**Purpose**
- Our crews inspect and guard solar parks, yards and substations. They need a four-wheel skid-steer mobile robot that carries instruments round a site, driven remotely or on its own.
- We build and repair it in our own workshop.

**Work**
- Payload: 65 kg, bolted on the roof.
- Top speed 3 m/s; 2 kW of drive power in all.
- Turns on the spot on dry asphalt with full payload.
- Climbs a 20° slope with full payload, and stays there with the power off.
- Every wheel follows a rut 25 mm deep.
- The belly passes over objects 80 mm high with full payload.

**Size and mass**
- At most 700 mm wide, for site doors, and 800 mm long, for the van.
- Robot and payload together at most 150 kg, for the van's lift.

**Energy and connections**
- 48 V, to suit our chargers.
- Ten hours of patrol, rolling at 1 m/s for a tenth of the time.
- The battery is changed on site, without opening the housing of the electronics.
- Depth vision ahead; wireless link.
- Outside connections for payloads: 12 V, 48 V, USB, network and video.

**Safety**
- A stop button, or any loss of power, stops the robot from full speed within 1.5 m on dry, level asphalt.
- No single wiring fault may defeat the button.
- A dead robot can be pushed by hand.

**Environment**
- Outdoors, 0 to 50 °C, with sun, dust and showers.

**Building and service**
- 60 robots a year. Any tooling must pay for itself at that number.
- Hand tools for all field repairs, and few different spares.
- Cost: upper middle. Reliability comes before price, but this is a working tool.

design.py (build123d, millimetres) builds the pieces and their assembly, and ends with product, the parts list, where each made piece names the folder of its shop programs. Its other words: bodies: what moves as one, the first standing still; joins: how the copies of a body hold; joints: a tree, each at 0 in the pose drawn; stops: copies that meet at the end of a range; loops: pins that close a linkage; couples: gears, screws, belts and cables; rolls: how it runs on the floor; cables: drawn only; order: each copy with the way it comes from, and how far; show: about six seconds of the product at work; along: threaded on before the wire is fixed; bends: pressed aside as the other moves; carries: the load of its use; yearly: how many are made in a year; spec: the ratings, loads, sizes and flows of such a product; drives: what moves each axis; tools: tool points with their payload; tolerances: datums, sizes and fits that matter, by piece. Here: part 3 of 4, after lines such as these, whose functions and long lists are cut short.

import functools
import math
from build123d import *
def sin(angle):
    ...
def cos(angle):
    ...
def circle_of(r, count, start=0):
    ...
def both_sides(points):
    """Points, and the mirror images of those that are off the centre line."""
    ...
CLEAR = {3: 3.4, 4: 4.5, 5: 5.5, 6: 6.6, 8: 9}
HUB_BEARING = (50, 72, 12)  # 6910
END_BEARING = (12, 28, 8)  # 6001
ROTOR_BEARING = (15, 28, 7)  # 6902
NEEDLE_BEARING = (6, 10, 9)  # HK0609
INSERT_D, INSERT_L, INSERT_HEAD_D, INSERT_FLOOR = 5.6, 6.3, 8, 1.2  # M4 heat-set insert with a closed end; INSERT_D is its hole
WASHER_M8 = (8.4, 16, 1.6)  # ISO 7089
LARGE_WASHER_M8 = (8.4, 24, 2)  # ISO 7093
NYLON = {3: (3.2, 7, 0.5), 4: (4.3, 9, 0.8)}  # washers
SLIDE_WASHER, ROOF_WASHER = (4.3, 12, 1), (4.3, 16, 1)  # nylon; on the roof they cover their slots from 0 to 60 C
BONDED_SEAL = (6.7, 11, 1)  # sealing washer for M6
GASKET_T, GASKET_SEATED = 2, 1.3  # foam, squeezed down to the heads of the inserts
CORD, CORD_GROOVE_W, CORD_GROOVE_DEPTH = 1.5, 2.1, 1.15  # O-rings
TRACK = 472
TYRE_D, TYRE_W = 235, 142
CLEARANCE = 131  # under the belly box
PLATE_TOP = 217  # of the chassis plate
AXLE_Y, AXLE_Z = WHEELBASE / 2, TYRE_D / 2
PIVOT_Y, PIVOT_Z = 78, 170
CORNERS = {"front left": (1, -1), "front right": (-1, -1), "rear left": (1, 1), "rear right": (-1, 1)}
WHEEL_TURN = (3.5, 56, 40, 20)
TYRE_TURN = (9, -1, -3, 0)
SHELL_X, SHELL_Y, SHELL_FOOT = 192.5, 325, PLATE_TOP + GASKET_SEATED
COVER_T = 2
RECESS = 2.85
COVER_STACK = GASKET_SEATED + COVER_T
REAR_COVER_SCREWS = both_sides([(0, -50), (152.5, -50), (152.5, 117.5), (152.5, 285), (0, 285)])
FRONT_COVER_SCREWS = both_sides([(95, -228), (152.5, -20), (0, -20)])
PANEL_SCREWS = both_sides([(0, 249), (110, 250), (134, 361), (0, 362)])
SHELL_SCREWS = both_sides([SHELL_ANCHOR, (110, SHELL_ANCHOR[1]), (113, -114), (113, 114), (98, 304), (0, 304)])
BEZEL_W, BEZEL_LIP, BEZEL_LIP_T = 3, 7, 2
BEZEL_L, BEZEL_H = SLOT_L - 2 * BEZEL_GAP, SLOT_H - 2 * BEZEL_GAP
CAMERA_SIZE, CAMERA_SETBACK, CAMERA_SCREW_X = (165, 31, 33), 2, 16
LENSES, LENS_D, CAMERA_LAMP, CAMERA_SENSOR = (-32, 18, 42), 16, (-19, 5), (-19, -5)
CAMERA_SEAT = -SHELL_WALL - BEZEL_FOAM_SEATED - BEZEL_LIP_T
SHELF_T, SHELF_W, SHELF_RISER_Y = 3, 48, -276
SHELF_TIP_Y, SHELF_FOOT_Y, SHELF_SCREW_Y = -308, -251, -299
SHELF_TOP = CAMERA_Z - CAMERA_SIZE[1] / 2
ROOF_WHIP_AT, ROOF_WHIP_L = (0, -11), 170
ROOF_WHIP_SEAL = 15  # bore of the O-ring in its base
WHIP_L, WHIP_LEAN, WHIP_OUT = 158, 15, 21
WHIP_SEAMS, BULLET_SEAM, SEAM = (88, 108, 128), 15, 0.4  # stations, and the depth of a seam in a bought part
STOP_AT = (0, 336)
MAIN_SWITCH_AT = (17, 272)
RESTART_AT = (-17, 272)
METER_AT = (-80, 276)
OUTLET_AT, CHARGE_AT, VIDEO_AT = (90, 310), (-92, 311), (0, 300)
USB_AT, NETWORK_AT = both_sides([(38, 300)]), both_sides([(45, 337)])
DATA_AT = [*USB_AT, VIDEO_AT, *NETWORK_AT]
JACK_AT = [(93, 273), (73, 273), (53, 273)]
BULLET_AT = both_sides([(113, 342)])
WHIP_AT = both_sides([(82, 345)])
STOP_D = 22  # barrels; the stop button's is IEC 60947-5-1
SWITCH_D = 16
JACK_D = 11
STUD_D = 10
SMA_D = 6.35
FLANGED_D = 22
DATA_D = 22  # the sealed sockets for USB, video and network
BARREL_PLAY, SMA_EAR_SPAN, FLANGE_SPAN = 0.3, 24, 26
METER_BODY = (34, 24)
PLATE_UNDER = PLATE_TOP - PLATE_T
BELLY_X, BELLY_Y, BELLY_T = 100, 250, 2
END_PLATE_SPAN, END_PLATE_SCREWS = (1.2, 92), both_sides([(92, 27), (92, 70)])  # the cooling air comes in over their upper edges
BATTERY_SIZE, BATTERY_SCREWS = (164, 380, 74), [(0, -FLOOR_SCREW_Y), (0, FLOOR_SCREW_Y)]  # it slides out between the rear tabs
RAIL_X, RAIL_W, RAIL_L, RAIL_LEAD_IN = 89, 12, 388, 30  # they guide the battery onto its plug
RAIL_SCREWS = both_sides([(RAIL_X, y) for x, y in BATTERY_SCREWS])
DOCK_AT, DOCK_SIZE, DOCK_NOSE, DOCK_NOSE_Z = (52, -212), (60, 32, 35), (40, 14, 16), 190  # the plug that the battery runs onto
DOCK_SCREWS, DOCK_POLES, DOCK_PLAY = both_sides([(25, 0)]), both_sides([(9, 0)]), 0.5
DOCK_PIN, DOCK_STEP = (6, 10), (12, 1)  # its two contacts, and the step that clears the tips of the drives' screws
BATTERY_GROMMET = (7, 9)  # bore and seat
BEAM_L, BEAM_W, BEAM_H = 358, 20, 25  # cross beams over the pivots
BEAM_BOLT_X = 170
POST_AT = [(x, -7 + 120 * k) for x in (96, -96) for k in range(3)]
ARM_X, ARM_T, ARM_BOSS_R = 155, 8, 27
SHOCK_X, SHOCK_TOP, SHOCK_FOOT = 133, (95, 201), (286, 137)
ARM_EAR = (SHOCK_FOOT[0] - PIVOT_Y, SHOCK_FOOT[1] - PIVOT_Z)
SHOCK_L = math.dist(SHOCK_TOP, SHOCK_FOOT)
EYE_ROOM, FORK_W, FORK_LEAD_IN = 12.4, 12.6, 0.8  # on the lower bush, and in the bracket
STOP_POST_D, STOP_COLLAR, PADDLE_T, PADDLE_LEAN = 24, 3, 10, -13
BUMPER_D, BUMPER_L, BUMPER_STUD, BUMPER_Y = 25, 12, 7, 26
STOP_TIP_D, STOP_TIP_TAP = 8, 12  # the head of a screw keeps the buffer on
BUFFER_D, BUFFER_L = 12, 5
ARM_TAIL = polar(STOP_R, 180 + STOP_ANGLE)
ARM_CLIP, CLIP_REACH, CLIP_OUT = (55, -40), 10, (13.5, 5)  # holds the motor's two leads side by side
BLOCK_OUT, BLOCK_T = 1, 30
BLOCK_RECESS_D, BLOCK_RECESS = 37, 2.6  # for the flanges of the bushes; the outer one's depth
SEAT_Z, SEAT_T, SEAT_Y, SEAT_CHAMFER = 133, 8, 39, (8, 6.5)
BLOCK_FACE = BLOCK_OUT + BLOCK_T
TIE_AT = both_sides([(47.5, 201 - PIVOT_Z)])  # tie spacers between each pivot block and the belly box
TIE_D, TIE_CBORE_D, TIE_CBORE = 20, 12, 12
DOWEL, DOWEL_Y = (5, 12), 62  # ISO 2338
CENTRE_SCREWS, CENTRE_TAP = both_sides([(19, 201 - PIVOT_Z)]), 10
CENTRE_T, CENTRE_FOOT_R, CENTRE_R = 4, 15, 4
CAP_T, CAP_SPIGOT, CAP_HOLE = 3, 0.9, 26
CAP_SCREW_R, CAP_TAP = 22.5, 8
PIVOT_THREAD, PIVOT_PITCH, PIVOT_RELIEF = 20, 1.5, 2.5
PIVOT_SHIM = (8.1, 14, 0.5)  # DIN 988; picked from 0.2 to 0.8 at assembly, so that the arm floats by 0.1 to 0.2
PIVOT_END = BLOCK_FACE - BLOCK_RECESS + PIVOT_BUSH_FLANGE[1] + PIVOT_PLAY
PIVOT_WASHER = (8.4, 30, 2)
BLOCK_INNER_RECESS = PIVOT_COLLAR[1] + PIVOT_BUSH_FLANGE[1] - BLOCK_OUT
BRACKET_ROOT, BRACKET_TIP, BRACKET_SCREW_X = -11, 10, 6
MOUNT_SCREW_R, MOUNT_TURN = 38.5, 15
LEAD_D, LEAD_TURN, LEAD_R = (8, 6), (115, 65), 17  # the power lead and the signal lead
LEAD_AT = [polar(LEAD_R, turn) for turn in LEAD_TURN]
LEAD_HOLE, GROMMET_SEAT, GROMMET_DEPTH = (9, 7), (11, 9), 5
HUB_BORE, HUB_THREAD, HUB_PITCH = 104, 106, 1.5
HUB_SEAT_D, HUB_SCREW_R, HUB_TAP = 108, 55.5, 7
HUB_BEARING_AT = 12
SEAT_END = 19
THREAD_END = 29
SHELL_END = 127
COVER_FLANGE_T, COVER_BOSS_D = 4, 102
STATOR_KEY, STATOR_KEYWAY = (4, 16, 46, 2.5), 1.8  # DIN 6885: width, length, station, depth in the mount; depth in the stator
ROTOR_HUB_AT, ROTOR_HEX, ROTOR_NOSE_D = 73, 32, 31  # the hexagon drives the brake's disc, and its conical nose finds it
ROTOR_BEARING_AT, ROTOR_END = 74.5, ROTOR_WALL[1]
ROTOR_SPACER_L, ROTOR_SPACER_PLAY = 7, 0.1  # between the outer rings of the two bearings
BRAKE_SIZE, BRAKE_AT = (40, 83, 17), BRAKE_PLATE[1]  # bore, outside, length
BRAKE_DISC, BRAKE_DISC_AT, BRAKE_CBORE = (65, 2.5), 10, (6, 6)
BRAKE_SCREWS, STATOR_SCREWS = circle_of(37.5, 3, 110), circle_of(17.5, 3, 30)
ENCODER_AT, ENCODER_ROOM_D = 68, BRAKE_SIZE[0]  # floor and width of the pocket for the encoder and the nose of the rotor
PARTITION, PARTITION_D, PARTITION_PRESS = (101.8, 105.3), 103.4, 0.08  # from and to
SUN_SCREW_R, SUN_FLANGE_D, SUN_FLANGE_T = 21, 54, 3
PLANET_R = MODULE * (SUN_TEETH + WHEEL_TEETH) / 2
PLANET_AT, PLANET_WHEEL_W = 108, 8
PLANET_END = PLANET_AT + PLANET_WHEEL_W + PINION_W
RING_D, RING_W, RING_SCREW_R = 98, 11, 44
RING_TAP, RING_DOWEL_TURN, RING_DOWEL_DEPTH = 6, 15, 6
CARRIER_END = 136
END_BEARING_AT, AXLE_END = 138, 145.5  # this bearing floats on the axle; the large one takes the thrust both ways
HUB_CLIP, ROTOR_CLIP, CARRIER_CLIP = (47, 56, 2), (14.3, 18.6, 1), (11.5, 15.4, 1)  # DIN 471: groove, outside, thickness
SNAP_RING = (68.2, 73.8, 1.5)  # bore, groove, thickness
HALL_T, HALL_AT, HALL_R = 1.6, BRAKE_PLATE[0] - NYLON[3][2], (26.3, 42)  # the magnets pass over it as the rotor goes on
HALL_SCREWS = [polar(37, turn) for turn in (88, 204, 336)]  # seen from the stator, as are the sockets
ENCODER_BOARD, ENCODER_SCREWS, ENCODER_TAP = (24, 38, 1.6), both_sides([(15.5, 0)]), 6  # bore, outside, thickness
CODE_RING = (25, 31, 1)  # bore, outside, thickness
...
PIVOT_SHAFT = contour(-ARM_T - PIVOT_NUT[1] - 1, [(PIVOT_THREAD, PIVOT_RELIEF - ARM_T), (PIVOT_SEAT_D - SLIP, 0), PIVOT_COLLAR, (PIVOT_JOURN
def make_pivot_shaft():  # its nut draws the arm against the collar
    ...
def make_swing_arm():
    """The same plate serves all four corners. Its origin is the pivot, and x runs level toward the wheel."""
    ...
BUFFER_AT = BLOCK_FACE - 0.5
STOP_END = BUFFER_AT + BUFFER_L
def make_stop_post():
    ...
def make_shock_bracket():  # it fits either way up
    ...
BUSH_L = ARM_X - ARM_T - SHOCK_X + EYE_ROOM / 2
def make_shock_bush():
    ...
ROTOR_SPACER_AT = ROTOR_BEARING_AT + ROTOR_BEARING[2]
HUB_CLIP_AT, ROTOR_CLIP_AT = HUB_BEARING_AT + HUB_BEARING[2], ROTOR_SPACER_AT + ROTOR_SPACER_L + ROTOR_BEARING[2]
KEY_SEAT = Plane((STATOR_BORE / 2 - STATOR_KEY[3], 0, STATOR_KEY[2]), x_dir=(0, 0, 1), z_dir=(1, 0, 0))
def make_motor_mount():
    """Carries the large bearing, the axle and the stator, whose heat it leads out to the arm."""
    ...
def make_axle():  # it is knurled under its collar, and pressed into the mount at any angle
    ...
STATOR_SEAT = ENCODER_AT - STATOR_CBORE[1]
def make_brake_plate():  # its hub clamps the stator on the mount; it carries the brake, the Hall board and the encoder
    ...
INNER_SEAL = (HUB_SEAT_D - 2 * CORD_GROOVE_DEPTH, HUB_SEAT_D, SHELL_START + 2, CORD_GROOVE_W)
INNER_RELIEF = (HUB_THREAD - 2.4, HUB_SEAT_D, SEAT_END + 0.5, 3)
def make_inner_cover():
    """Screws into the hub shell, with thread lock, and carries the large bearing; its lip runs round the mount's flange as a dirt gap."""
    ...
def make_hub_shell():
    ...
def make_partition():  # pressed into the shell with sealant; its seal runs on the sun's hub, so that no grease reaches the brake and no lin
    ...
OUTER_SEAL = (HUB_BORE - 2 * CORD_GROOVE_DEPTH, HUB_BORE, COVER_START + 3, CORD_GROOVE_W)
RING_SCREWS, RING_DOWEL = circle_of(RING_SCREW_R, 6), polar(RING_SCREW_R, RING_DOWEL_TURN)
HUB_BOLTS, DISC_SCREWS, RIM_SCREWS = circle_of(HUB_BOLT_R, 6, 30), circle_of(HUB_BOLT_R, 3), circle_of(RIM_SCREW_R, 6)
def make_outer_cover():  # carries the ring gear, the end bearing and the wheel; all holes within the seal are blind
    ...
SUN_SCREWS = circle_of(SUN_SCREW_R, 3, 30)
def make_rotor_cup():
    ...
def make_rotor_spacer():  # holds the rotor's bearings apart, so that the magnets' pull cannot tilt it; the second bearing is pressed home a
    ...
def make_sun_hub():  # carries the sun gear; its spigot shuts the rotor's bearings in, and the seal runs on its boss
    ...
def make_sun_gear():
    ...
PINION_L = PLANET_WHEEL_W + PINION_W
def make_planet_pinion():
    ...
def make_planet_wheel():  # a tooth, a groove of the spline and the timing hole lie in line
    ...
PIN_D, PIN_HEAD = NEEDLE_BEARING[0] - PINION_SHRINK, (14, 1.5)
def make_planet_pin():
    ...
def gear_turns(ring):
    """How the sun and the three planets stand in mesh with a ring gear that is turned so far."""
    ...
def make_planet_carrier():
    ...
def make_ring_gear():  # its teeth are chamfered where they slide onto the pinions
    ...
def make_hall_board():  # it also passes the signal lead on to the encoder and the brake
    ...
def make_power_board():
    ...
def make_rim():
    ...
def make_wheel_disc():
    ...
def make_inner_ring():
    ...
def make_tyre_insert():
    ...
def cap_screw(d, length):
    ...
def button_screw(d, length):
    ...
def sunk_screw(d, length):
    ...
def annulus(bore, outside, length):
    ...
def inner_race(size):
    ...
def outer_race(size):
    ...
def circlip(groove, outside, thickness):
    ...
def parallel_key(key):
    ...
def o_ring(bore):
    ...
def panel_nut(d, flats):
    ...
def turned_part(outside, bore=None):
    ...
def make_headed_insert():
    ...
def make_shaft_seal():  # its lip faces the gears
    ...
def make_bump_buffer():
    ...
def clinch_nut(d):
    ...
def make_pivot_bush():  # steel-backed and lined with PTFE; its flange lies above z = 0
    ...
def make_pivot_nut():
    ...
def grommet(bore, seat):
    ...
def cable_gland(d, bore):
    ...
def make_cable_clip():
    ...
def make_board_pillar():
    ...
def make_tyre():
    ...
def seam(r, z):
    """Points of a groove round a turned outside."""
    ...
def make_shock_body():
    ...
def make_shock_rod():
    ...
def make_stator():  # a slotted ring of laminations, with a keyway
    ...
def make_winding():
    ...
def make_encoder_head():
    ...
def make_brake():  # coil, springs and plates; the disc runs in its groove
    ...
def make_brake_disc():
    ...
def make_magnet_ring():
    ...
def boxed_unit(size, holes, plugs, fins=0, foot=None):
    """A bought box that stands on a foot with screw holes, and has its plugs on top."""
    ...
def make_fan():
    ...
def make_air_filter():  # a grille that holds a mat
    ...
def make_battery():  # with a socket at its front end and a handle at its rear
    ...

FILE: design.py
def make_battery_plug():  # hangs under the chassis plate; its contacts float in it and find the battery's socket
    face = -BATTERY_SIZE[1] / 2 - DOCK_PLAY - DOCK_AT[1]
    with BuildPart() as plug:
        with Locations((0, face, DOCK_NOSE_Z - PLATE_UNDER)):
            Box(*DOCK_NOSE, align=(Align.CENTER, Align.MIN, Align.CENTER))
        chamfer(plug.faces().sort_by(Axis.Y)[-1].edges(), 3)
        with Locations((0, face, 0)):
            Box(*DOCK_SIZE, align=(Align.CENTER, Align.MAX, Align.MAX))
            Box(DOCK_SIZE[0], *DOCK_STEP, align=(Align.CENTER, Align.MAX, Align.MAX), mode=Mode.SUBTRACT)
        with Locations(*[Location((x, face + DOCK_NOSE[1], DOCK_NOSE_Z - PLATE_UNDER), (-90, 0, 0)) for x, y in DOCK_POLES]):
            Cylinder(DOCK_PIN[0] / 2, DOCK_PIN[1], align=UP)
        with Locations(*DOCK_SCREWS):
            hole(4, 8)
    return plug.part


CAMERA_SCREW_Z = -SHELL_Y - SHELF_SCREW_Y


def make_camera():
    with BuildPart() as camera:
        with BuildSketch(Plane.XY.offset(CAMERA_SEAT)):
            SlotOverall(*CAMERA_SIZE[:2])
        extrude(amount=-CAMERA_SIZE[2])
        with BuildSketch(Plane.XY.offset(CAMERA_SEAT)):
            SlotOverall(BEZEL_L - 2 * BEZEL_W - 0.6, BEZEL_H - 2 * BEZEL_W - 0.6)
        extrude(amount=-CAMERA_SEAT - CAMERA_SETBACK + 1)
        with Locations((0, 0, 1 - CAMERA_SETBACK)):
            with Locations(*[(x, -1.5) for x in LENSES]):
                hole(LENS_D, 1.5)
            for at, d in ((CAMERA_LAMP, 3), (CAMERA_SENSOR, 2)):
                with Locations(at):
                    hole(d, 1)
        with Locations(*[Location((way * CAMERA_SCREW_X, -CAMERA_SIZE[1] / 2, CAMERA_SCREW_Z), (90, 0, 0)) for way in (1, -1)]):
            hole(4, 8)
    return camera.part


def barrel(d, length):
    """The threaded barrel and the body that a part has behind its panel."""
    return [(d / 2 - 1, -length), (d / 2 - 1, -9), (d / 2, -9), (d / 2, 0)]


BACK = {"stop": 34, "switch": 28, "jack": 16, "stud": 12, "data": 24, "flanged": 22, "meter": 18}  # lengths behind the panel


def make_stop_button():
    return turned_part([*barrel(STOP_D, BACK["stop"]), (14, 0), (14, 5), (9, 5), (9, 10), (16, 11), (16, 16), (13, 19), (6, 21)])


def square_switch(knob):
    with BuildPart() as switch:
        revolve(half_section(barrel(SWITCH_D, BACK["switch"])))
        Box(18, 18, 5, align=UP)
        add(knob)
    return switch.part


def make_main_switch():
    return square_switch(Box(5, 16, 16, align=UP, rotation=(0, 0, 35)))


def make_restart_button():
    return square_switch(Box(15, 15, 8, align=UP))


def make_power_jack():  # with its cap on
    return turned_part([*barrel(JACK_D, BACK["jack"]), (8, 0), (8, 2), (7, 2), (7, 9)])


def make_bullet_antenna():
    with BuildPart() as antenna:
        with BuildSketch(Plane.XZ):
            with BuildLine():
                side = Polyline((2, 45), (0, 45), (0, -BACK["stud"]), *barrel(STUD_D, BACK["stud"]), (15, 0), *seam(15, BULLET_SEAM))
                TangentArc(side @ 1, side @ 0, tangent=(0, 1))
            make_face()
        revolve()
    return antenna.part


def make_rear_whip():
    with BuildPart() as whip:
        revolve(half_section([*barrel(SMA_D, BACK["stud"]), (5.5, 0), (5.5, 4), (6.5, 4), (6.5, WHIP_OUT + 5), (5, WHIP_OUT + 7)]))
        rod = turned_part([(5.5, 0), *[at for r, z in zip((5.5, 4.5, 3.2), WHIP_SEAMS) for at in seam(r, z)], (2.8, WHIP_L - 1), (1.8, WHIP_L)])
        with Locations(Location((0, 0, WHIP_OUT), (-90, 0, 0))):
            add(rod)
    return whip.part


def make_roof_whip():
    inner, outer = ROOF_WHIP_SEAL / 2, ROOF_WHIP_SEAL / 2 + CORD_GROOVE_W
    groove = [(inner, 0), (inner, CORD_GROOVE_DEPTH), (outer, CORD_GROOVE_DEPTH), (outer, 0)]
    return turned_part([*barrel(STUD_D, BACK["stud"]), *groove, (11, 0), (11, 5), (5, 18), (4, 48), (2.5, 56), (2.5, ROOF_WHIP_L - 13), (3.6, ROOF_WHIP_L - 12), (3.6, ROOF_WHIP_L - 1), (2.5, ROOF_WHIP_L)])


def make_data_socket():  # with its cap on
    return turned_part([*barrel(DATA_D, BACK["data"]), (14, 0), (14, 3), (13, 3), (13, 14)])


def make_antenna_socket():
    with BuildPart() as socket:
        with BuildSketch():
            SlotOverall(SMA_EAR_SPAN + 8, 10)
            Circle(SMA_D / 2, mode=Mode.SUBTRACT)
            with GridLocations(SMA_EAR_SPAN, 0, 2, 1):
                Circle(3 / 2, mode=Mode.SUBTRACT)
        extrude(amount=-5)
    return socket.part


def flanged_socket(lid):
    with BuildPart() as socket:
        with BuildSketch():
            RectangleRounded(FLANGE_SPAN + 7, FLANGE_SPAN + 7, 3)
            with Locations(*FLANGE_HOLES):
                Circle(CLEAR[3] / 2, mode=Mode.SUBTRACT)
        extrude(amount=3)
        Cylinder(FLANGED_D / 2, BACK["flanged"], align=DOWN)
        Cylinder(13, 11, align=UP)
        if lid:
            with Locations((2, 0, 3)):
                Box(48, 14, 10, align=UP)
    return socket.part


def make_battery_meter():
    w, h = METER_BODY
    with BuildPart() as meter:
        with BuildSketch():
            RectangleRounded(w, h, 1)
        extrude(amount=-BACK["meter"])
        Box(w + 4, h + 4, 3, align=UP)
        with Locations((0, 0, 3)):
            Box(w - 8, h - 8, 0.6, align=DOWN, mode=Mode.SUBTRACT)
        with BuildSketch(Plane.XZ):  # snap barbs
            Polygon(*both_sides([(w / 2 - 0.5, -10), (w / 2 + 0.65, -COVER_T - 0.05)]), align=None)
        extrude(amount=4, both=True)
    return meter.part


# ---- Where the copies go

FLIP = Rot(180, 0, 0)


def outward(sx, y, z):
    """A frame on an arm's outer face: z points outward and y up."""
    return Plane((sx * ARM_X, y, z), x_dir=(0, sx, 0), z_dir=(sx, 0, 0)).location


def each(frames, z=0, points=((0, 0),), turn=Location()):
    return [frame * Pos(x, y, z) * turn for frame in frames for x, y in points]


SIGNS = list(CORNERS.values())
WORLD, TOP, UNDER = [Location()], [Pos(0, 0, PLATE_TOP)], [Pos(0, 0, PLATE_UNDER)]
BLOCKS = [outward(sx, 0, PIVOT_Z) for sx in (1, -1)]
PIVOTS = [outward(sx, sy * PIVOT_Y, PIVOT_Z) for sx, sy in SIGNS]
ARMS = [Plane((sx * (ARM_X - ARM_T / 2), sy * PIVOT_Y, PIVOT_Z), x_dir=(0, sy, 0), z_dir=(sy, 0, 0)).location for sx, sy in SIGNS]
HUBS = [outward(sx, sy * AXLE_Y, AXLE_Z) for sx, sy in SIGNS]
MOUNTS = [hub * Rot(0, 0, sx * sy * MOUNT_TURN) for hub, (sx, sy) in zip(HUBS, SIGNS)]
WHEELS = [hub * Rot(0, 0, turn) for hub, turn in zip(HUBS, WHEEL_TURN)]
MESH = [gear_turns(turn - sx * sy * MOUNT_TURN) for turn, (sx, sy) in zip(WHEEL_TURN, SIGNS)]
ROTORS = [mount * Rot(0, 0, sun) for mount, (sun, planets) in zip(MOUNTS, MESH)]
PINS = each(MOUNTS, PLANET_AT, circle_of(PLANET_R, 3))
PLANETS = [pin * Rot(0, 0, MESH[k // 3][1][k % 3]) for k, pin in enumerate(PINS)]
TYRES = [Location((sx * TRACK / 2, sy * AXLE_Y, AXLE_Z), (0, -90, 0)) * Rot(0, 0, turn) for (sx, sy), turn in zip(SIGNS, TYRE_TURN)]
HALLS = each(MOUNTS, HALL_AT, turn=Rot(0, 180, 0))
SHOCKS = [Plane((sx * SHOCK_X, sy * SHOCK_TOP[0], SHOCK_TOP[1]), x_dir=(1, 0, 0), z_dir=(0, sy * (SHOCK_FOOT[0] - SHOCK_TOP[0]), SHOCK_FOOT[1] - SHOCK_TOP[1])).location for sx, sy in SIGNS]
BRACKETS = [Plane((sx * SHOCK_X, sy * SHOCK_TOP[0], SHOCK_TOP[1]), x_dir=(sx, 0, 0), z_dir=(0, 0, sx * sy)).location for sx, sy in SIGNS]
UPPER_EYES = [outward(sx, sy * SHOCK_TOP[0], SHOCK_TOP[1]) * Pos(0, 0, SHOCK_X - ARM_X) for sx, sy in SIGNS]
BEAMS = [Pos(0, sy * PIVOT_Y, PLATE_TOP) for sy in (-1, 1)]
BELLY_ENDS = [belly_end(sy).location for sy in (-1, 1)]
COVER, BONNET, REAR = [[face.offset(COVER_STACK - sunk).location] for face, sunk in ((ROOF_PLANE, RECESS), (SLOPE_PLANE, RECESS), (TAIL_PLANE, 0))]


def on_arms(at):
    return [outward(sx, sy * (PIVOT_Y + at[0]), PIVOT_Z + at[1]) for sx, sy in SIGNS]


def washered(frames, points, washer, turn=Location()):
    """The places of washers, and of the screws on them."""
    places = each(frames, 0, points, turn)
    return places, each(places, washer[2])


def on_panel(points, z=0, turn=Location()):
    return each(REAR, z, from_behind(points), turn)


def stacked(frames, stations):
    return [frame * Pos(0, 0, z) for frame in frames for z in stations]


PIVOT_BUSHES = [pivot * place for pivot in PIVOTS for place in (Pos(0, 0, BLOCK_OUT + BLOCK_INNER_RECESS) * FLIP, Pos(0, 0, BLOCK_FACE - BLOCK_RECESS))]
ROTOR_BEARINGS = stacked(MOUNTS, (ROTOR_BEARING_AT, ROTOR_SPACER_AT + ROTOR_SPACER_L))
STOP_POSTS = [place * Rot(0, 0, sx * sy * PADDLE_LEAN) for place, (sx, sy) in zip(on_arms(ARM_TAIL), SIGNS)]
BUMPERS = [Pos(sx * (ARM_X + BLOCK_OUT + BLOCK_T / 2), sy * BUMPER_Y, SEAT_Z) for sx, sy in SIGNS]
FOOT_FIXINGS, ROOF_FIXINGS = washered(UNDER, SHELL_SCREWS, SLIDE_WASHER, FLIP), washered(COVER, REAR_COVER_SCREWS, ROOF_WASHER)
BONNET_FIXINGS, PANEL_FIXINGS = washered(BONNET, FRONT_COVER_SCREWS, NYLON[4]), washered(REAR, PANEL_SCREWS, NYLON[4])
PAYLOAD_FIXINGS = washered(COVER, POST_AT, BONDED_SEAL)

if __name__ == "__main__":
    def copies(piece, places):
        return [place * piece for place in places]

    tyre = make_tyre()
    assembly = Compound(children=[
        *copies(make_chassis_plate(), UNDER),  # Chassis plate
        *copies(make_cross_beam(), BEAMS),  # Cross beam
        *copies(cap_screw(8, 45), each(BEAMS, BEAM_H, both_sides([(BEAM_BOLT_X, 0)]))),  # Beam bolt
        *copies(make_payload_post(), each(TOP, 0, POST_AT, Rot(0, 0, 30))),  # Payload post
        *copies(button_screw(8, 16), each(UNDER, 0, POST_AT, FLIP)),  # Post screw with thread lock
        *copies(make_belly_box(), WORLD),  # Belly box
        *copies(make_belly_end_plate(), BELLY_ENDS),  # Belly end plate
        *copies(button_screw(3, 6), each(BELLY_ENDS, BELLY_T, END_PLATE_SCREWS)),  # End plate screw with thread lock
        *copies(clinch_nut(3), each(BELLY_ENDS, -BELLY_T, END_PLATE_SCREWS, FLIP)),  # End plate nut
        *copies(clinch_nut(6), each(BLOCKS, BELLY_X - BELLY_T - ARM_X, TIE_AT, FLIP)),  # Clinch nut
        *copies(make_tie_spacer(), each(BLOCKS, BLOCK_OUT - TIE_L, TIE_AT)),  # Tie spacer
        *copies(cap_screw(6, 80), each(BLOCKS, BLOCK_FACE - TIE_CBORE, TIE_AT)),  # Tie bolt
        *copies(make_battery(), each(WORLD, CLEARANCE + BELLY_T)),  # Battery
        *copies(button_screw(4, 8), each(WORLD, CLEARANCE, BATTERY_SCREWS, FLIP)),  # Battery screw
        *copies(make_battery_rail(), [Location((sx * RAIL_X, 0, CLEARANCE + BELLY_T), (0, 0, 90 - 90 * sx)) for sx in (1, -1)]),  # Battery rail
        *copies(button_screw(4, 10), each(WORLD, CLEARANCE, RAIL_SCREWS, FLIP)),  # Rail screw with thread lock
        *copies(make_battery_plug(), each(UNDER, 0, [DOCK_AT])),  # Battery plug
        *copies(button_screw(4, 10), each(TOP, 0, feet(DOCK_AT, DOCK_SCREWS))),  # Battery plug screw
        *copies(make_pivot_block(), each(BLOCKS, BLOCK_OUT)),  # Pivot block
        *copies(annulus(0, *DOWEL), each(TOP, -DOWEL[1], BLOCK_DOWELS)),  # Block dowel
        *copies(make_bump_buffer(), BUMPERS),  # Bump buffer
        *copies(make_centre_plate(), each(BLOCKS, BLOCK_FACE)),  # Centre plate
        *copies(cap_screw(5, 12), each(BLOCKS, BLOCK_FACE + CENTRE_T, CENTRE_SCREWS)),  # Centre plate screw with thread lock
        *copies(make_pivot_bush(), PIVOT_BUSHES),  # Pivot bush
        *copies(make_pivot_cap(), each(PIVOTS, BLOCK_FACE)),  # Pivot cap
        *copies(sunk_screw(3, 10), each(PIVOTS, BLOCK_FACE + CAP_T, circle_of(CAP_SCREW_R, 4))),  # Pivot cap screw
        *copies(make_pivot_shaft(), PIVOTS),  # Pivot shaft
        *copies(make_pivot_nut(), each(PIVOTS, -ARM_T, turn=FLIP)),  # Pivot nut with thread lock
        *copies(annulus(*PIVOT_SHIM), each(PIVOTS, PIVOT_END - PIVOT_SHIM[2])),  # Pivot shim
        *copies(annulus(*PIVOT_WASHER), each(PIVOTS, PIVOT_END)),  # Pivot washer
        *copies(button_screw(8, 16), each(PIVOTS, PIVOT_END + PIVOT_WASHER[2])),  # Pivot screw with thread lock
        *copies(make_swing_arm(), ARMS),  # Swing arm
        *copies(make_stop_post(), STOP_POSTS),  # Stop post
        *copies(annulus(*LARGE_WASHER_M8), each(STOP_POSTS, -ARM_T, turn=FLIP)),  # Stop post washer
        *copies(button_screw(8, 16), each(STOP_POSTS, -ARM_T - LARGE_WASHER_M8[2], turn=FLIP)),  # Stop post screw with thread lock
        *copies(annulus(0.96 * STOP_TIP_D, BUFFER_D, BUFFER_L), each(on_arms(ARM_TAIL), BUFFER_AT)),  # Rubber buffer
        *copies(cap_screw(6, 10), each(STOP_POSTS, STOP_END)),  # Buffer screw with thread lock
        *copies(make_cable_clip(), each(on_arms(ARM_CLIP), -ARM_T, turn=Rot(0, 180, 0))),  # Cable clip
        *copies(button_screw(4, 8), each(on_arms(ARM_CLIP), -ARM_T - 1.5, turn=FLIP)),  # Clip screw
        *copies(make_shock_bracket(), BRACKETS),  # Shock bracket
        *copies(cap_screw(5, 40), each(TOP, BEAM_H, [(sx * SHOCK_X + way * BRACKET_SCREW_X, sy * PIVOT_Y) for sx, sy in SIGNS for way in (1, -1)])),  # Bracket screw
        *copies(annulus(0, *DOWEL), each(TOP, -DOWEL[1], BRACKET_DOWELS)),  # Bracket dowel
        *copies(make_shock_body(), SHOCKS),  # Shock body
        *copies(make_shock_rod(), SHOCKS),  # Shock rod
        *copies(make_shock_sleeve(), each(UPPER_EYES, FORK_W / 2 - SLEEVE_L)),  # Shock sleeve
        *copies(button_screw(6, 25), each(UPPER_EYES, FORK_W / 2 - SLEEVE_L, turn=FLIP)),  # Upper shock screw with thread lock
        *copies(make_shock_bush(), each(on_arms(ARM_EAR), -ARM_T, turn=FLIP)),  # Shock bush
        *copies(annulus(*WASHER_M8), each(on_arms(ARM_EAR), -ARM_T - BUSH_L, turn=FLIP)),  # Shock washer
        *copies(cap_screw(8, 30), each(on_arms(ARM_EAR), -ARM_T - BUSH_L - WASHER_M8[2], turn=FLIP)),  # Lower shock screw with thread lock
        *copies(make_motor_mount(), MOUNTS),  # Motor mount
        *copies(button_screw(6, 16), each(MOUNTS, -ARM_T, circle_of(MOUNT_SCREW_R, 6), FLIP)),  # Mount screw with thread lock
        *copies(grommet(LEAD_D[0], GROMMET_SEAT[0]), each(MOUNTS, -ARM_T, LEAD_AT[:1])),  # Motor grommet
        *copies(grommet(LEAD_D[1], GROMMET_SEAT[1]), each(MOUNTS, -ARM_T, LEAD_AT[1:])),  # Signal grommet
        *copies(make_axle(), MOUNTS),  # Axle
        *copies(inner_race(HUB_BEARING), each(MOUNTS, HUB_BEARING_AT)),  # Hub bearing inner
        *copies(outer_race(HUB_BEARING), each(MOUNTS, HUB_BEARING_AT)),  # Hub bearing outer
        *copies(circlip(*HUB_CLIP), each(MOUNTS, HUB_CLIP_AT)),  # Hub circlip
        *copies(circlip(*SNAP_RING), each(WHEELS, HUB_CLIP_AT)),  # Hub snap ring
        *copies(parallel_key(STATOR_KEY), each(MOUNTS, turn=KEY_SEAT.location)),  # Stator key
        *copies(make_stator(), MOUNTS),  # Stator
        *copies(make_winding(), MOUNTS),  # Stator winding
        *copies(make_brake_plate(), MOUNTS),  # Brake plate
        *copies(cap_screw(4, 16), each(MOUNTS, STATOR_SEAT, STATOR_SCREWS)),  # Stator screw with thread lock
        *copies(annulus(*NYLON[3]), each(MOUNTS, HALL_AT, from_behind(HALL_SCREWS))),  # Hall board washer
        *copies(make_hall_board(), HALLS),  # Hall board
        *copies(button_screw(3, 6), each(HALLS, HALL_T, HALL_SCREWS)),  # Hall board screw with thread lock
        *copies(make_encoder_head(), each(MOUNTS, ENCODER_AT)),  # Encoder head
        *copies(button_screw(3, 6), each(MOUNTS, ENCODER_AT + ENCODER_BOARD[2], ENCODER_SCREWS)),  # Encoder screw with thread lock
        *copies(annulus(*CODE_RING), each(ROTORS, ROTOR_HUB_AT - CODE_RING[2])),  # Encoder code ring
        *copies(make_brake(), each(MOUNTS, BRAKE_AT)),  # Brake
        *copies(make_brake_disc(), each(ROTORS, BRAKE_AT + BRAKE_DISC_AT)),  # Brake disc
        *copies(cap_screw(3, 16), each(MOUNTS, BRAKE_AT + BRAKE_SIZE[2] - BRAKE_CBORE[1], BRAKE_SCREWS)),  # Brake screw with thread lock
        *copies(make_magnet_ring(), ROTORS),  # Rotor magnet ring
        *copies(make_rotor_cup(), ROTORS),  # Rotor cup
        *copies(inner_race(ROTOR_BEARING), ROTOR_BEARINGS),  # Rotor bearing inner
        *copies(outer_race(ROTOR_BEARING), ROTOR_BEARINGS),  # Rotor bearing outer
        *copies(make_rotor_spacer(), each(ROTORS, ROTOR_SPACER_AT)),  # Rotor spacer
        *copies(circlip(*ROTOR_CLIP), each(MOUNTS, ROTOR_CLIP_AT)),  # Rotor circlip
        *copies(make_sun_hub(), ROTORS),  # Sun hub
        *copies(make_sun_gear(), ROTORS),  # Sun gear
        *copies(sunk_screw(3, 8), each(ROTORS, ROTOR_END + SUN_FLANGE_T, SUN_SCREWS)),  # Sun screw with thread lock
        *copies(make_planet_carrier(), MOUNTS),  # Planet carrier
        *copies(make_planet_pin(), PINS),  # Planet pin
        *copies(make_planet_pinion(), PLANETS),  # Planet pinion
        *copies(make_planet_wheel(), PLANETS),  # Planet wheel
        *copies(annulus(PIN_D + 0.03, *NEEDLE_BEARING[1:]), stacked(PLANETS, (0.5, PINION_L - 0.5 - NEEDLE_BEARING[2]))),  # Needle bearing
        *copies(circlip(*CARRIER_CLIP), each(MOUNTS, CARRIER_END)),  # Carrier circlip
        *copies(inner_race(END_BEARING), each(MOUNTS, END_BEARING_AT)),  # End bearing inner
        *copies(outer_race(END_BEARING), each(MOUNTS, END_BEARING_AT)),  # End bearing outer
        *copies(make_ring_gear(), each(WHEELS, PLANET_END - RING_W)),  # Ring gear
        *copies(sunk_screw(3, 16), each(WHEELS, PLANET_END - RING_W, RING_SCREWS, FLIP)),  # Ring gear screw with thread lock
        *copies(annulus(0, *DOWEL), each(WHEELS, PLANET_END + RING_DOWEL_DEPTH - 0.5 - DOWEL[1], [RING_DOWEL])),  # Ring gear dowel
        *copies(make_inner_cover(), WHEELS),  # Inner hub cover
        *copies(o_ring(INNER_SEAL[0]), each(WHEELS, INNER_SEAL[2] + CORD_GROOVE_W / 2)),  # Inner O-ring
        *copies(make_hub_shell(), WHEELS),  # Hub shell
        *copies(make_partition(), WHEELS),  # Hub partition
        *copies(make_shaft_seal(), each(WHEELS, PARTITION[0])),  # Shaft seal
        *copies(make_outer_cover(), WHEELS),  # Outer hub cover
        *copies(o_ring(OUTER_SEAL[0]), each(WHEELS, OUTER_SEAL[2] + CORD_GROOVE_W / 2)),  # Outer O-ring
        *copies(cap_screw(3, 10), each(WHEELS, SHELL_END + COVER_FLANGE_T, circle_of(HUB_SCREW_R, 6))),  # Hub screw with thread lock
        *copies(make_rim(), each(WHEELS, WHEEL_AT)),  # Rim
        *copies(make_tyre_insert(), TYRES),  # Tyre insert
        *copies(tyre, TYRES),  # Tyre
        *copies(make_inner_ring(), each(WHEELS, WHEEL_AT - TYRE_W / 2)),  # Inner ring
        *copies(button_screw(4, 10), each(WHEELS, WHEEL_AT - TYRE_W / 2, RIM_SCREWS, FLIP)),  # Inner ring screw with thread lock
        *copies(make_wheel_disc(), each(WHEELS, HUB_END)),  # Wheel disc
        *copies(button_screw(4, 10), each(WHEELS, HUB_END + DISC_T, RIM_SCREWS)),  # Rim screw with thread lock
        *copies(button_screw(4, 10), each(WHEELS, HUB_END + DISC_T, DISC_SCREWS)),  # Disc screw with thread lock
        *copies(cap_screw(6, 12), each(WHEELS, HUB_END + DISC_T, HUB_BOLTS)),  # Wheel bolt with thread lock

        *copies(boxed_unit(DRIVE_SIZE, DRIVE_FEET, DRIVE_PLUGS, 6), each(TOP, 0, DRIVE_AT)),  # Servo drive
        *copies(boxed_unit(DRIVE_SIZE, DRIVE_FEET, SHUNT_PLUGS, 6), each(TOP, 0, [SHUNT_AT])),  # Shunt regulator
        *copies(boxed_unit(COMPUTER_SIZE, COMPUTER_FEET, COMPUTER_PLUGS, 5), each(TOP, 0, [COMPUTER_AT])),  # Computer
        *copies(boxed_unit(ROUTER_SIZE, ROUTER_FEET, ROUTER_PLUGS), each(TOP, 0, [ROUTER_AT])),  # Router
        *copies(boxed_unit(CONVERTER_SIZE, CONVERTER_FEET, CONVERTER_PLUGS), each(TOP, 0, CONVERTER_AT)),  # Converter
        *copies(boxed_unit(FUSE_SIZE, FUSE_FEET, FUSE_PLUGS), each(TOP, 0, [FUSE_AT])),  # Main fuse
        *copies(boxed_unit(CONTACTOR_SIZE, CONTACTOR_FEET, CONTACTOR_PLUGS), each(TOP, 0, [CONTACTOR_AT])),  # Contactor
        *copies(boxed_unit(RELAY_SIZE, RELAY_FEET, RELAY_PLUGS, foot=RELAY_FOOT), each(TOP, 0, [RELAY_AT])),  # Safety relay
        *copies(boxed_unit(SENSOR_SIZE, SENSOR_FEET, {"bus": SENSOR_PLUGS["bus"]}), each(TOP, 0, [CONTROLLER_AT])),  # Brake controller
        *copies(cap_screw(4, 8), each(TOP, FOOT_T, UNIT_SCREWS)),  # Unit screw
        *copies(boxed_unit(SENSOR_SIZE, SENSOR_FEET, {"usb": SENSOR_PLUGS["usb"]}), each(BEAMS[:1], BEAM_H)),  # Inertial sensor
        *copies(boxed_unit(SENSOR_SIZE, SENSOR_FEET, SENSOR_PLUGS), each(BEAMS[1:], BEAM_H)),  # CAN adapter
        *copies(button_screw(4, 10), each(BEAMS, BEAM_H + FOOT_T, SENSOR_FEET)),  # Sensor screw
        *copies(make_air_filter(), each(TOP, 0, [*VENT_AT, FAN_AT])),  # Air filter
        *copies(cap_screw(3, 8), each(TOP, FILTER_T, VENT_SCREWS)),  # Filter screw
        *copies(make_fan(), each(TOP, FILTER_T, [FAN_AT])),  # Fan
        *copies(cap_screw(3, 35), each(TOP, FILTER_T + FAN_SIZE[2], feet(FAN_AT, FAN_FEET))),  # Fan screw
        *copies(make_board_pillar(), each(TOP, 0, BOARD_SCREWS)),  # Board pillar
        *copies(make_power_board(), each(TOP, BOARD_LIFT)),  # Power board
        *copies(button_screw(3, 6), each(TOP, BOARD_LIFT + BOARD_SIZE[2], BOARD_SCREWS)),  # Power board screw
        *copies(cable_gland(GLAND_D[0], LEAD_D[0]), each(UNDER, 0, MOTOR_GLANDS[0], FLIP)),  # Cable gland
        *copies(cable_gland(GLAND_D[1], LEAD_D[1]), each(UNDER, 0, MOTOR_GLANDS[1], FLIP)),  # Signal gland
        *copies(grommet(*BATTERY_GROMMET), each(TOP, 0, BATTERY_GROMMETS, FLIP)),  # Battery grommet
        *copies(make_shell(), WORLD),  # Shell
        *copies(make_headed_insert(), INSERT_PLACES),  # Headed insert
        *copies(make_foot_gasket(), TOP),  # Foot gasket
        *copies(annulus(*SLIDE_WASHER), FOOT_FIXINGS[0]),  # Slide washer
        *copies(annulus(*ROOF_WASHER), ROOF_FIXINGS[0]),  # Roof washer
        *copies(annulus(*NYLON[4]), [*BONNET_FIXINGS[0], *PANEL_FIXINGS[0]]),  # Cover washer
        *copies(button_screw(4, 10), FOOT_FIXINGS[1]),  # Shell screw
        *copies(make_camera_bracket(), WORLD),  # Camera bracket
        *copies(button_screw(4, 8), each(TOP, SHELF_T, SHELF_SCREWS)),  # Camera bracket screw with thread lock
        *copies(make_camera(), [NOSE_PLANE.location]),  # Depth camera
        *copies(annulus(0, LENS_D, 1), each([NOSE_PLANE.location], -CAMERA_SETBACK - 0.5, [(x, -1.5) for x in LENSES])),  # Camera window
        *copies(button_screw(4, 8), each(WORLD, SHELF_TOP - SHELF_T, both_sides([(CAMERA_SCREW_X, SHELF_SCREW_Y)]), FLIP)),  # Camera screw
        *copies(make_bezel(), each([NOSE_PLANE.location], CAMERA_SEAT)),  # Camera bezel
        *copies(make_bezel_gasket(), each([NOSE_PLANE.location], CAMERA_SEAT + BEZEL_LIP_T)),  # Bezel gasket
        *copies(make_front_gasket(), each(BONNET, -COVER_STACK)),  # Front gasket
        *copies(make_front_cover(), each(BONNET, -COVER_T)),  # Front cover
        *copies(button_screw(4, 8), BONNET_FIXINGS[1]),  # Front cover screw
        *copies(make_rear_gasket(), each(COVER, -COVER_STACK)),  # Rear gasket
        *copies(make_rear_cover(), each(COVER, -COVER_T)),  # Rear cover
        *copies(button_screw(4, 8), ROOF_FIXINGS[1]),  # Rear cover screw
        *copies(annulus(*BONDED_SEAL), PAYLOAD_FIXINGS[0]),  # Payload sealing washer
        *copies(button_screw(6, 12), PAYLOAD_FIXINGS[1]),  # Payload screw with thread lock
        *copies(o_ring(ROOF_WHIP_SEAL), each(COVER, CORD_GROOVE_DEPTH - CORD / 2, [ROOF_WHIP_AT])),  # Antenna O-ring
        *copies(make_roof_whip(), each(COVER, 0, [ROOF_WHIP_AT])),  # Roof antenna
        *copies(make_panel_gasket(), each(REAR, -COVER_STACK)),  # Panel gasket
        *copies(make_rear_panel(), each(REAR, -COVER_T)),  # Rear panel
        *copies(button_screw(4, 8), PANEL_FIXINGS[1]),  # Panel screw
        *copies(make_stop_button(), on_panel([STOP_AT])),  # Emergency stop button
        *copies(panel_nut(STOP_D, 26), on_panel([STOP_AT], -COVER_T)),  # Stop button nut
        *copies(make_main_switch(), on_panel([MAIN_SWITCH_AT])),  # Main switch
        *copies(make_restart_button(), on_panel([RESTART_AT])),  # Restart button
        *copies(panel_nut(SWITCH_D, 19), on_panel([MAIN_SWITCH_AT, RESTART_AT], -COVER_T)),  # Switch nut
        *copies(make_power_jack(), on_panel(JACK_AT)),  # Power jack
        *copies(panel_nut(JACK_D, 14), on_panel(JACK_AT, -COVER_T)),  # Jack nut
        *copies(make_bullet_antenna(), on_panel(BULLET_AT)),  # Bullet antenna
        *copies(panel_nut(STUD_D, 13), [*on_panel(BULLET_AT, -COVER_T), *each(COVER, -COVER_T, [ROOF_WHIP_AT])]),  # Antenna nut
        *copies(make_rear_whip(), [on_panel([at], turn=Rot(0, 0, math.copysign(WHIP_LEAN, at[0])))[0] for at in WHIP_AT]),  # Rear antenna
        *copies(make_antenna_socket(), on_panel(WHIP_AT, -COVER_T)),  # Antenna socket
        *copies(make_data_socket(), on_panel(USB_AT)),  # USB socket
        *copies(make_data_socket(), on_panel([VIDEO_AT])),  # Video socket
        *copies(make_data_socket(), on_panel(NETWORK_AT)),  # Network socket
        *copies(panel_nut(DATA_D, 26), on_panel(DATA_AT, -COVER_T)),  # Socket nut
        *copies(button_screw(3, 6), on_panel(SMA_SCREWS)),  # Antenna screw with thread lock
        *copies(flanged_socket(False), on_panel([OUTLET_AT])),  # Battery outlet
        *copies(flanged_socket(True), on_panel([CHARGE_AT])),  # Charging socket
        *copies(button_screw(3, 8), on_panel(FLANGE_SCREWS, 3)),  # Flange screw
        *copies(clinch_nut(3), on_panel(FLANGE_SCREWS, -COVER_T, FLIP)),  # Flange nut
        *copies(make_battery_meter(), on_panel([METER_AT])),  # Battery meter
    ])


# ---- The product

STAINLESS, ALUMINIUM, MILD, GEAR_STEEL, ALLOY = "stainless steel 304", "aluminium 6061-T6", "mild steel S235", "case-hardening steel 16MnCr5", "alloy steel 42CrMo4"
POLISHED = "chrome"
MADE = {
    "Shell": ("shell", "HDPE", "#1f1f22 plastic"),
    "Rear cover": ("rear_cover", STAINLESS, POLISHED), "Front cover": ("front_cover", STAINLESS, POLISHED), "Rear panel": ("rear_panel", STAINLESS, POLISHED),
    "Rear gasket": ("rear_gasket", "foam", "black rubber"), "Front gasket": ("front_gasket", "foam", "black rubber"), "Panel gasket": ("panel_gasket", "foam", "black rubber"),
    "Camera bezel": ("bezel", "PA12", "black plastic"), "Camera bracket": ("camera_bracket", STAINLESS, STAINLESS),
    "Chassis plate": ("chassis_plate", STAINLESS, POLISHED), "Belly box": ("belly_box", STAINLESS, POLISHED), "Belly end plate": ("belly_end_plate", STAINLESS, POLISHED),
    "Cross beam": ("cross_beam", ALUMINIUM, "aluminium"), "Payload post": ("payload_post", ALUMINIUM, "aluminium"), "Tie spacer": ("tie_spacer", ALUMINIUM, "aluminium"),
    "Pivot block": ("pivot_block", ALUMINIUM, "aluminium"), "Pivot cap": ("pivot_cap", ALUMINIUM, "aluminium"), "Centre plate": ("centre_plate", MILD, "black paint"),
    "Pivot shaft": ("pivot_shaft", "stainless steel 420", STAINLESS),
    "Swing arm": ("swing_arm", "structural steel S355", "black paint"), "Stop post": ("stop_post", STAINLESS, STAINLESS), "Shock bracket": ("shock_bracket", MILD, "zinc steel"),
    "Shock sleeve": ("shock_sleeve", STAINLESS, STAINLESS), "Shock bush": ("shock_bush", ALLOY, "zinc steel"),
    "Motor mount": ("motor_mount", ALUMINIUM, "aluminium"), "Axle": ("axle", ALLOY, "steel"), "Rotor cup": ("rotor_cup", ALUMINIUM, "aluminium"),
    "Inner hub cover": ("inner_cover", ALUMINIUM, "aluminium"), "Hub shell": ("hub_shell", ALUMINIUM, "aluminium"), "Outer hub cover": ("outer_cover", ALUMINIUM, "aluminium"),
    "Sun hub": ("sun_hub", ALLOY, "steel"), "Sun gear": ("sun_gear", GEAR_STEEL, "steel"), "Planet pinion": ("planet_pinion", GEAR_STEEL, "steel"), "Planet wheel": ("planet_wheel", ALLOY, "steel"),
    "Planet pin": ("planet_pin", "bearing steel 100Cr6", "steel"), "Planet carrier": ("planet_carrier", ALLOY, "steel"), "Ring gear": ("ring_gear", ALLOY, "steel"),
    "Hall board": ("hall_board", "FR4", "green plastic"), "Power board": ("power_board", "FR4", "green plastic"),
    "Rim": ("rim", ALUMINIUM, "aluminium"), "Tyre insert": ("tyre_insert", "foam", "grey plastic"),
    "Wheel disc": ("wheel_disc", STAINLESS, POLISHED), "Inner ring": ("inner_ring", STAINLESS, POLISHED),
    "Brake plate": ("brake_plate", ALUMINIUM, "aluminium"), "Battery rail": ("battery_rail", ALUMINIUM, "aluminium"),
    "Foot gasket": ("foot_gasket", "foam", "black rubber"), "Bezel gasket": ("bezel_gasket", "foam", "black rubber"), "Hub partition": ("hub_partition", ALUMINIUM, "aluminium"),
    "Rotor spacer": ("rotor_spacer", ALUMINIUM, "aluminium"),
}
STANDARD = {
    "ISO4762 M3x8": ["Filter screw"], "ISO4762 M3x10": ["Hub screw with thread lock"], "ISO4762 M3x16": ["Brake screw with thread lock"], "ISO4762 M3x35": ["Fan screw"],
    "ISO4762 M4x8": ["Unit screw"], "ISO4762 M4x16": ["Stator screw with thread lock"], "ISO4762 M5x12": ["Centre plate screw with thread lock"], "ISO4762 M5x40": ["Bracket screw"],
    "ISO4762 M6x10": ["Buffer screw with thread lock"], "ISO4762 M6x12": ["Wheel bolt with thread lock"], "ISO4762 M6x80": ["Tie bolt"], "ISO4762 M8x30": ["Lower shock screw with thread lock"], "ISO4762 M8x45": ["Beam bolt"],
    "ISO7380 M3x6": ["End plate screw with thread lock", "Hall board screw with thread lock", "Encoder screw with thread lock", "Antenna screw with thread lock", "Power board screw"],
    "ISO7380 M3x8": ["Flange screw"],
    "ISO7380 M4x8": ["Battery screw", "Clip screw", "Camera screw", "Camera bracket screw with thread lock", "Front cover screw", "Rear cover screw", "Panel screw"],
    "ISO7380 M4x10": ["Inner ring screw with thread lock", "Rim screw with thread lock", "Disc screw with thread lock", "Sensor screw", "Shell screw", "Rail screw with thread lock", "Battery plug screw"],
    "ISO7380 M6x12": ["Payload screw with thread lock"], "ISO7380 M6x16": ["Mount screw with thread lock"], "ISO7380 M6x25": ["Upper shock screw with thread lock"],
    "ISO7380 M8x16": ["Pivot screw with thread lock", "Stop post screw with thread lock", "Post screw with thread lock"],
    "ISO10642 M3x8": ["Sun screw with thread lock"], "ISO10642 M3x10": ["Pivot cap screw"], "ISO10642 M3x16": ["Ring gear screw with thread lock"], "ISO4035 M20x1.5": ["Pivot nut with thread lock"],
    "ISO7089 M8": ["Shock washer"], "NYLON M3": ["Hall board washer"], "NYLON M4": ["Cover washer"],
    "ISO2338 5x12": ["Block dowel", "Bracket dowel", "Ring gear dowel"], "CLINCH M6": ["Clinch nut"], "CLINCH M3": ["End plate nut", "Flange nut"],
    "ORING 105.7x1.5": ["Inner O-ring"], "ORING 101.7x1.5": ["Outer O-ring"], "ORING 15x1.5": ["Antenna O-ring"],
    "BEARING 6902": ["Rotor bearing inner", "Rotor bearing outer"], "BEARING 6001": ["End bearing inner", "End bearing outer"],
}


def thread(d, pitch, start, end, male=False):
    return {"male": male, "d": d, "pitch": pitch, "from": list(start), "to": list(end)}


def bought(name, material, grams, finish=None, **more):
    return {"bought": name, "material": material, "finish": finish or material, "grams": grams, **more}


def panel_part(name, grams, finish, d, pitch, material="PA6"):
    return bought(name, material, grams, finish, threads=[thread(d, pitch, (0, 0, 0), (0, 0, -9), True)])


def nut_for(name, grams, d, pitch):
    return bought(name, "brass C360", grams, "chrome", threads=[thread(d, pitch, (0, 0, 0), (0, 0, -3))])


# A shock works on a lever of 35 and carries robot and payload: 360 N at ride height, 1.5 kN at the rear under 65 kg, where the arms rise by 8 degrees, and 2.9 kN at most.
# Its 34 pairs of discs 18x8.2x1 are then at 70% of their travel; in droop a helper spring keeps them seated. The bump buffers stand free up to 10 degrees, and the stops are met at 2.8 g laden.
SHOCK = "shock absorber 22x213.5 mm, 32 mm stroke, oil damped at 6 N s/mm, with internal disc springs of 240 N/mm"
# At 3 m/s and rated torque a motor asks 41 V of back EMF, 3 V for its winding and 12.4 A; its drive takes 11.7 A from the battery.
STATOR = "frameless brushless motor stator 84x20, 48 V 500 W, 2.1 N m, 0.17 N m/A, wound, with thermistor and lead"
# Through the gears a brake holds 43 N m at its wheel. The rear two alone hold the laden robot on any slope up to the 32 degrees at which it tips.
# With 50 ms for relay and coils, the four stop it from 3 m/s in 0.9 m forward and 1.1 m in reverse.
BRAKE = "spring-applied brake 83x17, 4.5 N m, released by 48 V 17 W and held open by 16 V 2 W, with plug"
CAMERA = "depth camera 165x31x43, USB 5 V 2.5 W"
UNITS = {
    "Battery": bought("LiFePO4 battery pack 48 V 15 Ah with protection board (BMS), thermistor and drawer socket", "ABS", 8000, "#24406e plastic", threads=[thread(4, 0.7, (x, y, 0), (x, y, 8)) for x, y in BATTERY_SCREWS]),
    "Battery plug": bought("blind-mate drawer plug, two poles, 60 V 75 A, touch-proof", "PA6", 110, "black plastic", threads=[thread(4, 0.7, (x, y, 0), (x, y, -8)) for x, y in DOCK_SCREWS]),
    "Tyre": bought("chevron tyre 235x142 with 148 beads, for a beadlock rim", "rubber NR", 690, "black rubber"),
    # In a laden skid turn, tyre and shock tilt each pivot with 200 N m. The bushes bear that at 70 MPa; ball bearings that fit the block would dent.
    "Pivot bush": bought("flanged plain bearing 25x28x11.5, steel-backed PTFE, flange 35x1.5", "steel", 15),
    "Headed insert": bought("knurled heat-set insert M4x7.6 with a closed end and a head 8x1.3, knurl 6.3 for a hole of 5.6", "brass C360", 1.2,
                            threads=[thread(4, 0.7, (0, 0, GASKET_SEATED), (0, 0, INSERT_FLOOR - INSERT_L))]),
    "Slide washer": bought("large nylon washer 4.3x12x1", "PA6", 0.1, "light grey plastic"), "Roof washer": bought("large nylon washer 4.3x16x1", "PA6", 0.2, "light grey plastic"),
    "Payload sealing washer": bought("bonded seal 6.7x11x1, stainless with an NBR lip", STAINLESS, 0.4), "Pivot shim": bought("shim ring DIN 988 8x14x0.5", STAINLESS, 0.4),
    "Shaft seal": bought("radial shaft seal 26x34x4, NBR on a steel ring", "rubber NBR", 2.6, "black rubber"),
    "Hub bearing outer": bought("ball bearing 6910-2RS C3 50x72x12", "steel", 88), "Hub bearing inner": bought("ball bearing 6910-2RS C3 50x72x12", "steel", 44),
    "Needle bearing": bought("drawn cup needle bearing HK0609 6x10x9", "steel", 2.5),
    "Pivot washer": bought("large washer 8.4x30x2", STAINLESS, 10), "Stop post washer": bought("large washer 8.4x24x2", STAINLESS, 6),
    "Hub circlip": bought("circlip DIN 471 50x2", "spring steel", 10, "blackened steel", flexible=True),
    "Rotor circlip": bought("circlip DIN 471 15x1", "spring steel", 0.7, "blackened steel", flexible=True),
    "Carrier circlip": bought("circlip DIN 471 12x1", "spring steel", 0.5, "blackened steel", flexible=True),
    "Hub snap ring": bought("snap ring for a bore of 72, 1.5 thick, without lugs", "spring steel", 7, "blackened steel", flexible=True),
    "Stator key": bought("parallel key DIN 6885 A 4x4x16", "steel C45", 1.9, "steel"),
    "Stator": bought(STATOR, "steel", 400),
    "Brake": bought(BRAKE, "steel", 450, "zinc steel"), "Brake disc": bought(BRAKE, "bakelite", 12, "brown plastic"),
    "Encoder head": bought("magnetic ring encoder read head 38x24, 5 V, 4096 counts, with plug", "FR4", 3, "blue plastic"),
    "Encoder code ring": bought("magnetic encoder code ring 25x31x1", "steel", 2, "blackened steel"),
    "Stator winding": bought(STATOR, "copper", 380),
    "Rotor magnet ring": bought("frameless brushless motor rotor 96x32, 20 poles", "steel", 360, "blackened steel"),
    "Shock body": bought(SHOCK, "steel", 190, "black paint"), "Shock rod": bought(SHOCK, "steel", 55, "blackened steel"),
    "Rubber buffer": bought("polyurethane rubber buffer sleeve 7.7x12x5, 90 Shore A", "TPU", 0.4, "black rubber"),
    "Bump buffer": bought("cellular polyurethane bump buffer 25x12 with an M6 stud, 650 N at 25%, 3 kN at 60%", "foam", 10, "black rubber", threads=[thread(6, 1, (0, 0, 0), (0, 0, -BUMPER_STUD), True)]),
    "Cable clip": bought("twin P-clip for cables of 8 and 6 mm", "PA6", 1.6, "black plastic"),
    "Motor grommet": bought("rubber grommet 8x11", "rubber EPDM", 0.6, "black rubber"), "Signal grommet": bought("rubber grommet 6x9", "rubber EPDM", 0.5, "black rubber"),
    "Battery grommet": bought("rubber grommet 7x9", "rubber EPDM", 0.5, "black rubber"),
    "Cable gland": bought("cable gland M16x1.5, 5 to 10 mm", "PA6", 7, "black plastic", threads=[thread(GLAND_D[0], GLAND_PITCH, (0, 0, 0), (0, 0, -8), True)]),
    "Signal gland": bought("cable gland M12x1.5, 3 to 6.5 mm", "PA6", 4, "black plastic", threads=[thread(GLAND_D[1], GLAND_PITCH, (0, 0, 0), (0, 0, -8), True)]),
    "Board pillar": bought("hexagon pillar M3x10, male and female", "brass C360", 2, "chrome", threads=[thread(3, 0.5, (0, 0, 0), (0, 0, -6), True), thread(3, 0.5, (0, 0, BOARD_LIFT), (0, 0, BOARD_LIFT - 7))]),
    "Servo drive": bought("brushless servo drive 48 V 15 A, 30 A peak, CANopen, with logic supply, safe torque off, brake output, and Hall, encoder and thermistor inputs", "aluminium", 280, "black paint"),
    "Shunt regulator": bought("shunt regulator 57 V with braking resistor 1.8 ohm, 100 W, and thermal cut-out", "aluminium", 350, "black paint"),
    "Computer": bought("fanless computer 12 V 35 W with gamepad receiver", "aluminium", 1300, "dark grey paint"),
    "Router": bought("wireless router 802.11n 12 V 5 W with antenna sockets", "aluminium", 130, "grey paint"),
    "Converter": bought("DC-DC converter 48 V to 12 V 120 W, current limited, with enable input", "aluminium", 170),
    "Main fuse": bought("fuse holder with MIDI fuse 58 V 60 A", "PA6", 60, "black plastic"),
    "Contactor": bought("DC contactor 100 A with mirror contact, coil 48 V 2 W", "PA6", 190, "black plastic"),
    "Safety relay": bought("safety relay 48 V 2.5 W, ISO 13849-1 category 4: two channels, monitored reset, three force-guided outputs of 6 A", "PA6", 210, "yellow plastic"),
    "Brake controller": bought("brake controller 48 V 2 A with enable input: full voltage for 0.3 s, then a third", "ABS", 30, "grey plastic"),
    "Inertial sensor": bought("inertial sensor with gyroscope, USB 5 V", "aluminium", 30, "orange paint"),
    "CAN adapter": bought("USB to CAN adapter 5 V", "ABS", 25, "grey plastic"),
    "Fan": bought("fan 40x28 12 V 6 W with thermostat", "PA6", 45, "black plastic"),
    "Air filter": bought("fan filter 40x40 with water-repellent mat", "PA6", 4, "black plastic"),
    "Depth camera": bought(CAMERA, "ABS", 290, "#2b2b2e plastic", threads=[thread(4, 0.7, (x, -CAMERA_SIZE[1] / 2, CAMERA_SCREW_Z), (x, 8 - CAMERA_SIZE[1] / 2, CAMERA_SCREW_Z)) for x in (CAMERA_SCREW_X, -CAMERA_SCREW_X)]),
    "Camera window": bought(CAMERA, "glass", 0.5, "#9aa0a6 plastic"),
    "Emergency stop button": panel_part("emergency stop button 22 mm, three positive-opening contacts, 60 V 2 A", 45, "red plastic", STOP_D, 1),
    "Main switch": panel_part("selector switch 16 mm, three poles, 60 V 5 A: on, off, and brake release with spring return", 14, "#14603a plastic", SWITCH_D, 1),
    "Restart button": panel_part("push button 16 mm, normally open, 60 V 1 A", 10, "#46c060 plastic", SWITCH_D, 1),
    "Power jack": panel_part("sealed DC panel socket 11 mm, 12 V 10 A, for sealed plugs, with O-ring and cap", 10, "chrome", JACK_D, 1, "brass C360"),
    "Bullet antenna": panel_part("bullet antenna 2.4 GHz, stud mount", 35, "black plastic", STUD_D, 1, "ASA"),
    "Roof antenna": panel_part("whip antenna 868 MHz, stud mount", 30, "black plastic", STUD_D, 1, "ASA"),
    "Rear antenna": panel_part("elbow whip antenna 2.4 GHz, SMA", 22, "black plastic", SMA_D, 0.7, "ASA"),
    "Stop button nut": nut_for("panel nut M22x1", 5, STOP_D, 1), "Switch nut": nut_for("panel nut M16x1", 3, SWITCH_D, 1), "Jack nut": nut_for("panel nut M11x1", 2, JACK_D, 1), "Socket nut": nut_for("panel nut M22x1", 5, DATA_D, 1),
    "Antenna nut": nut_for("panel nut M10x1", 2, STUD_D, 1),
    "Antenna socket": bought("panel SMA socket with two ears", "brass C360", 9, "chrome", threads=[thread(d, pitch, (x, 0, 0), (x, 0, -5)) for d, pitch, x in ((SMA_D, 0.7, 0), (3, 0.5, SMA_EAR_SPAN / 2), (3, 0.5, -SMA_EAR_SPAN / 2))]),
    "USB socket": panel_part("sealed panel USB-A socket 22 mm for sealed plugs, with O-ring, cap and lead", 30, "dark grey plastic", DATA_D, 1),
    "Video socket": panel_part("sealed panel HDMI socket 22 mm for sealed plugs, with O-ring, cap and lead", 32, "black plastic", DATA_D, 1),
    "Network socket": panel_part("sealed panel RJ45 socket 22 mm for sealed plugs, with O-ring, cap and lead", 34, "black plastic", DATA_D, 1),
    "Battery outlet": bought("flanged socket 48 V 5 A with cap", "PA6", 25, "black plastic"),
    "Charging socket": bought("flanged charging socket 58 V 10 A with hinged lid", "PA6", 40, "light grey plastic"),
    "Battery meter": bought("snap-in panel voltmeter 48 V", "ABS", 18, "black plastic"),
}
PIECES = {name: {"folder": folder, "material": material, "finish": finish} for name, (folder, material, finish) in MADE.items()}
PIECES |= {name: {"bought": size, **({"finish": STAINLESS} if size.startswith(("ISO4762", "ISO7380", "ISO10642")) else {})} for size, names in STANDARD.items() for name in names} | UNITS
for screw in ("Centre plate screw with thread lock", "Buffer screw with thread lock", "Pivot screw with thread lock", "Lower shock screw with thread lock"):  # class 10.9
    PIECES[screw]["finish"] = "blackened steel"
for nut in (*STANDARD["CLINCH M3"], *STANDARD["CLINCH M6"]):  # hardened, so that they bite into the stainless sheet
    PIECES[nut] |= {"material": "stainless steel 420", "finish": "stainless steel 420"}
PIECES["Inner hub cover"]["threads"] = [thread(HUB_THREAD, HUB_PITCH, (0, 0, THREAD_END), (0, 0, INNER_RELIEF[2] + INNER_RELIEF[3]), True)]
PIECES["Pivot shaft"]["threads"] = [thread(PIVOT_THREAD, PIVOT_PITCH, (0, 0, PIVOT_SHAFT[0][1]), (0, 0, -ARM_T), True)]
PIECES["Hub shell"]["threads"] = [thread(HUB_THREAD, HUB_PITCH, (0, 0, SEAT_END + 1.5), (0, 0, THREAD_END + 1))]


def named(piece, k=0, count=1):
    """The copies of a piece that belong to the k-th set of so many."""
    return [f"{piece}-{k * count + n + 1}" for n in range(count)]


def several(k, counts):
    return [copy for piece, count in counts.items() for copy in named(piece, k, count)]


def put(copies, way=None, travel=40, **more):
    return {"put": copies, **({"from": list(way), "travel": travel} if way else {}), **more}


def group(name, *steps):
    return {"group": name, "steps": list(steps)}


def spot(frame, x=0, y=0, z=0):
    return [round(v, 3) for v in (frame * Pos(x, y, z)).position]


def axis_of(frame, x=0, y=0, z=1):
    return [round(b - a, 4) for a, b in zip(frame.position, (frame * Pos(x, y, z)).position)]


def shock_stroke(turn):
    foot = (ARM_EAR[0] * cos(turn) - ARM_EAR[1] * sin(turn) + PIVOT_Y, ARM_EAR[0] * sin(turn) + ARM_EAR[1] * cos(turn) + PIVOT_Z)
    return math.dist(SHOCK_TOP, foot) - SHOCK_L
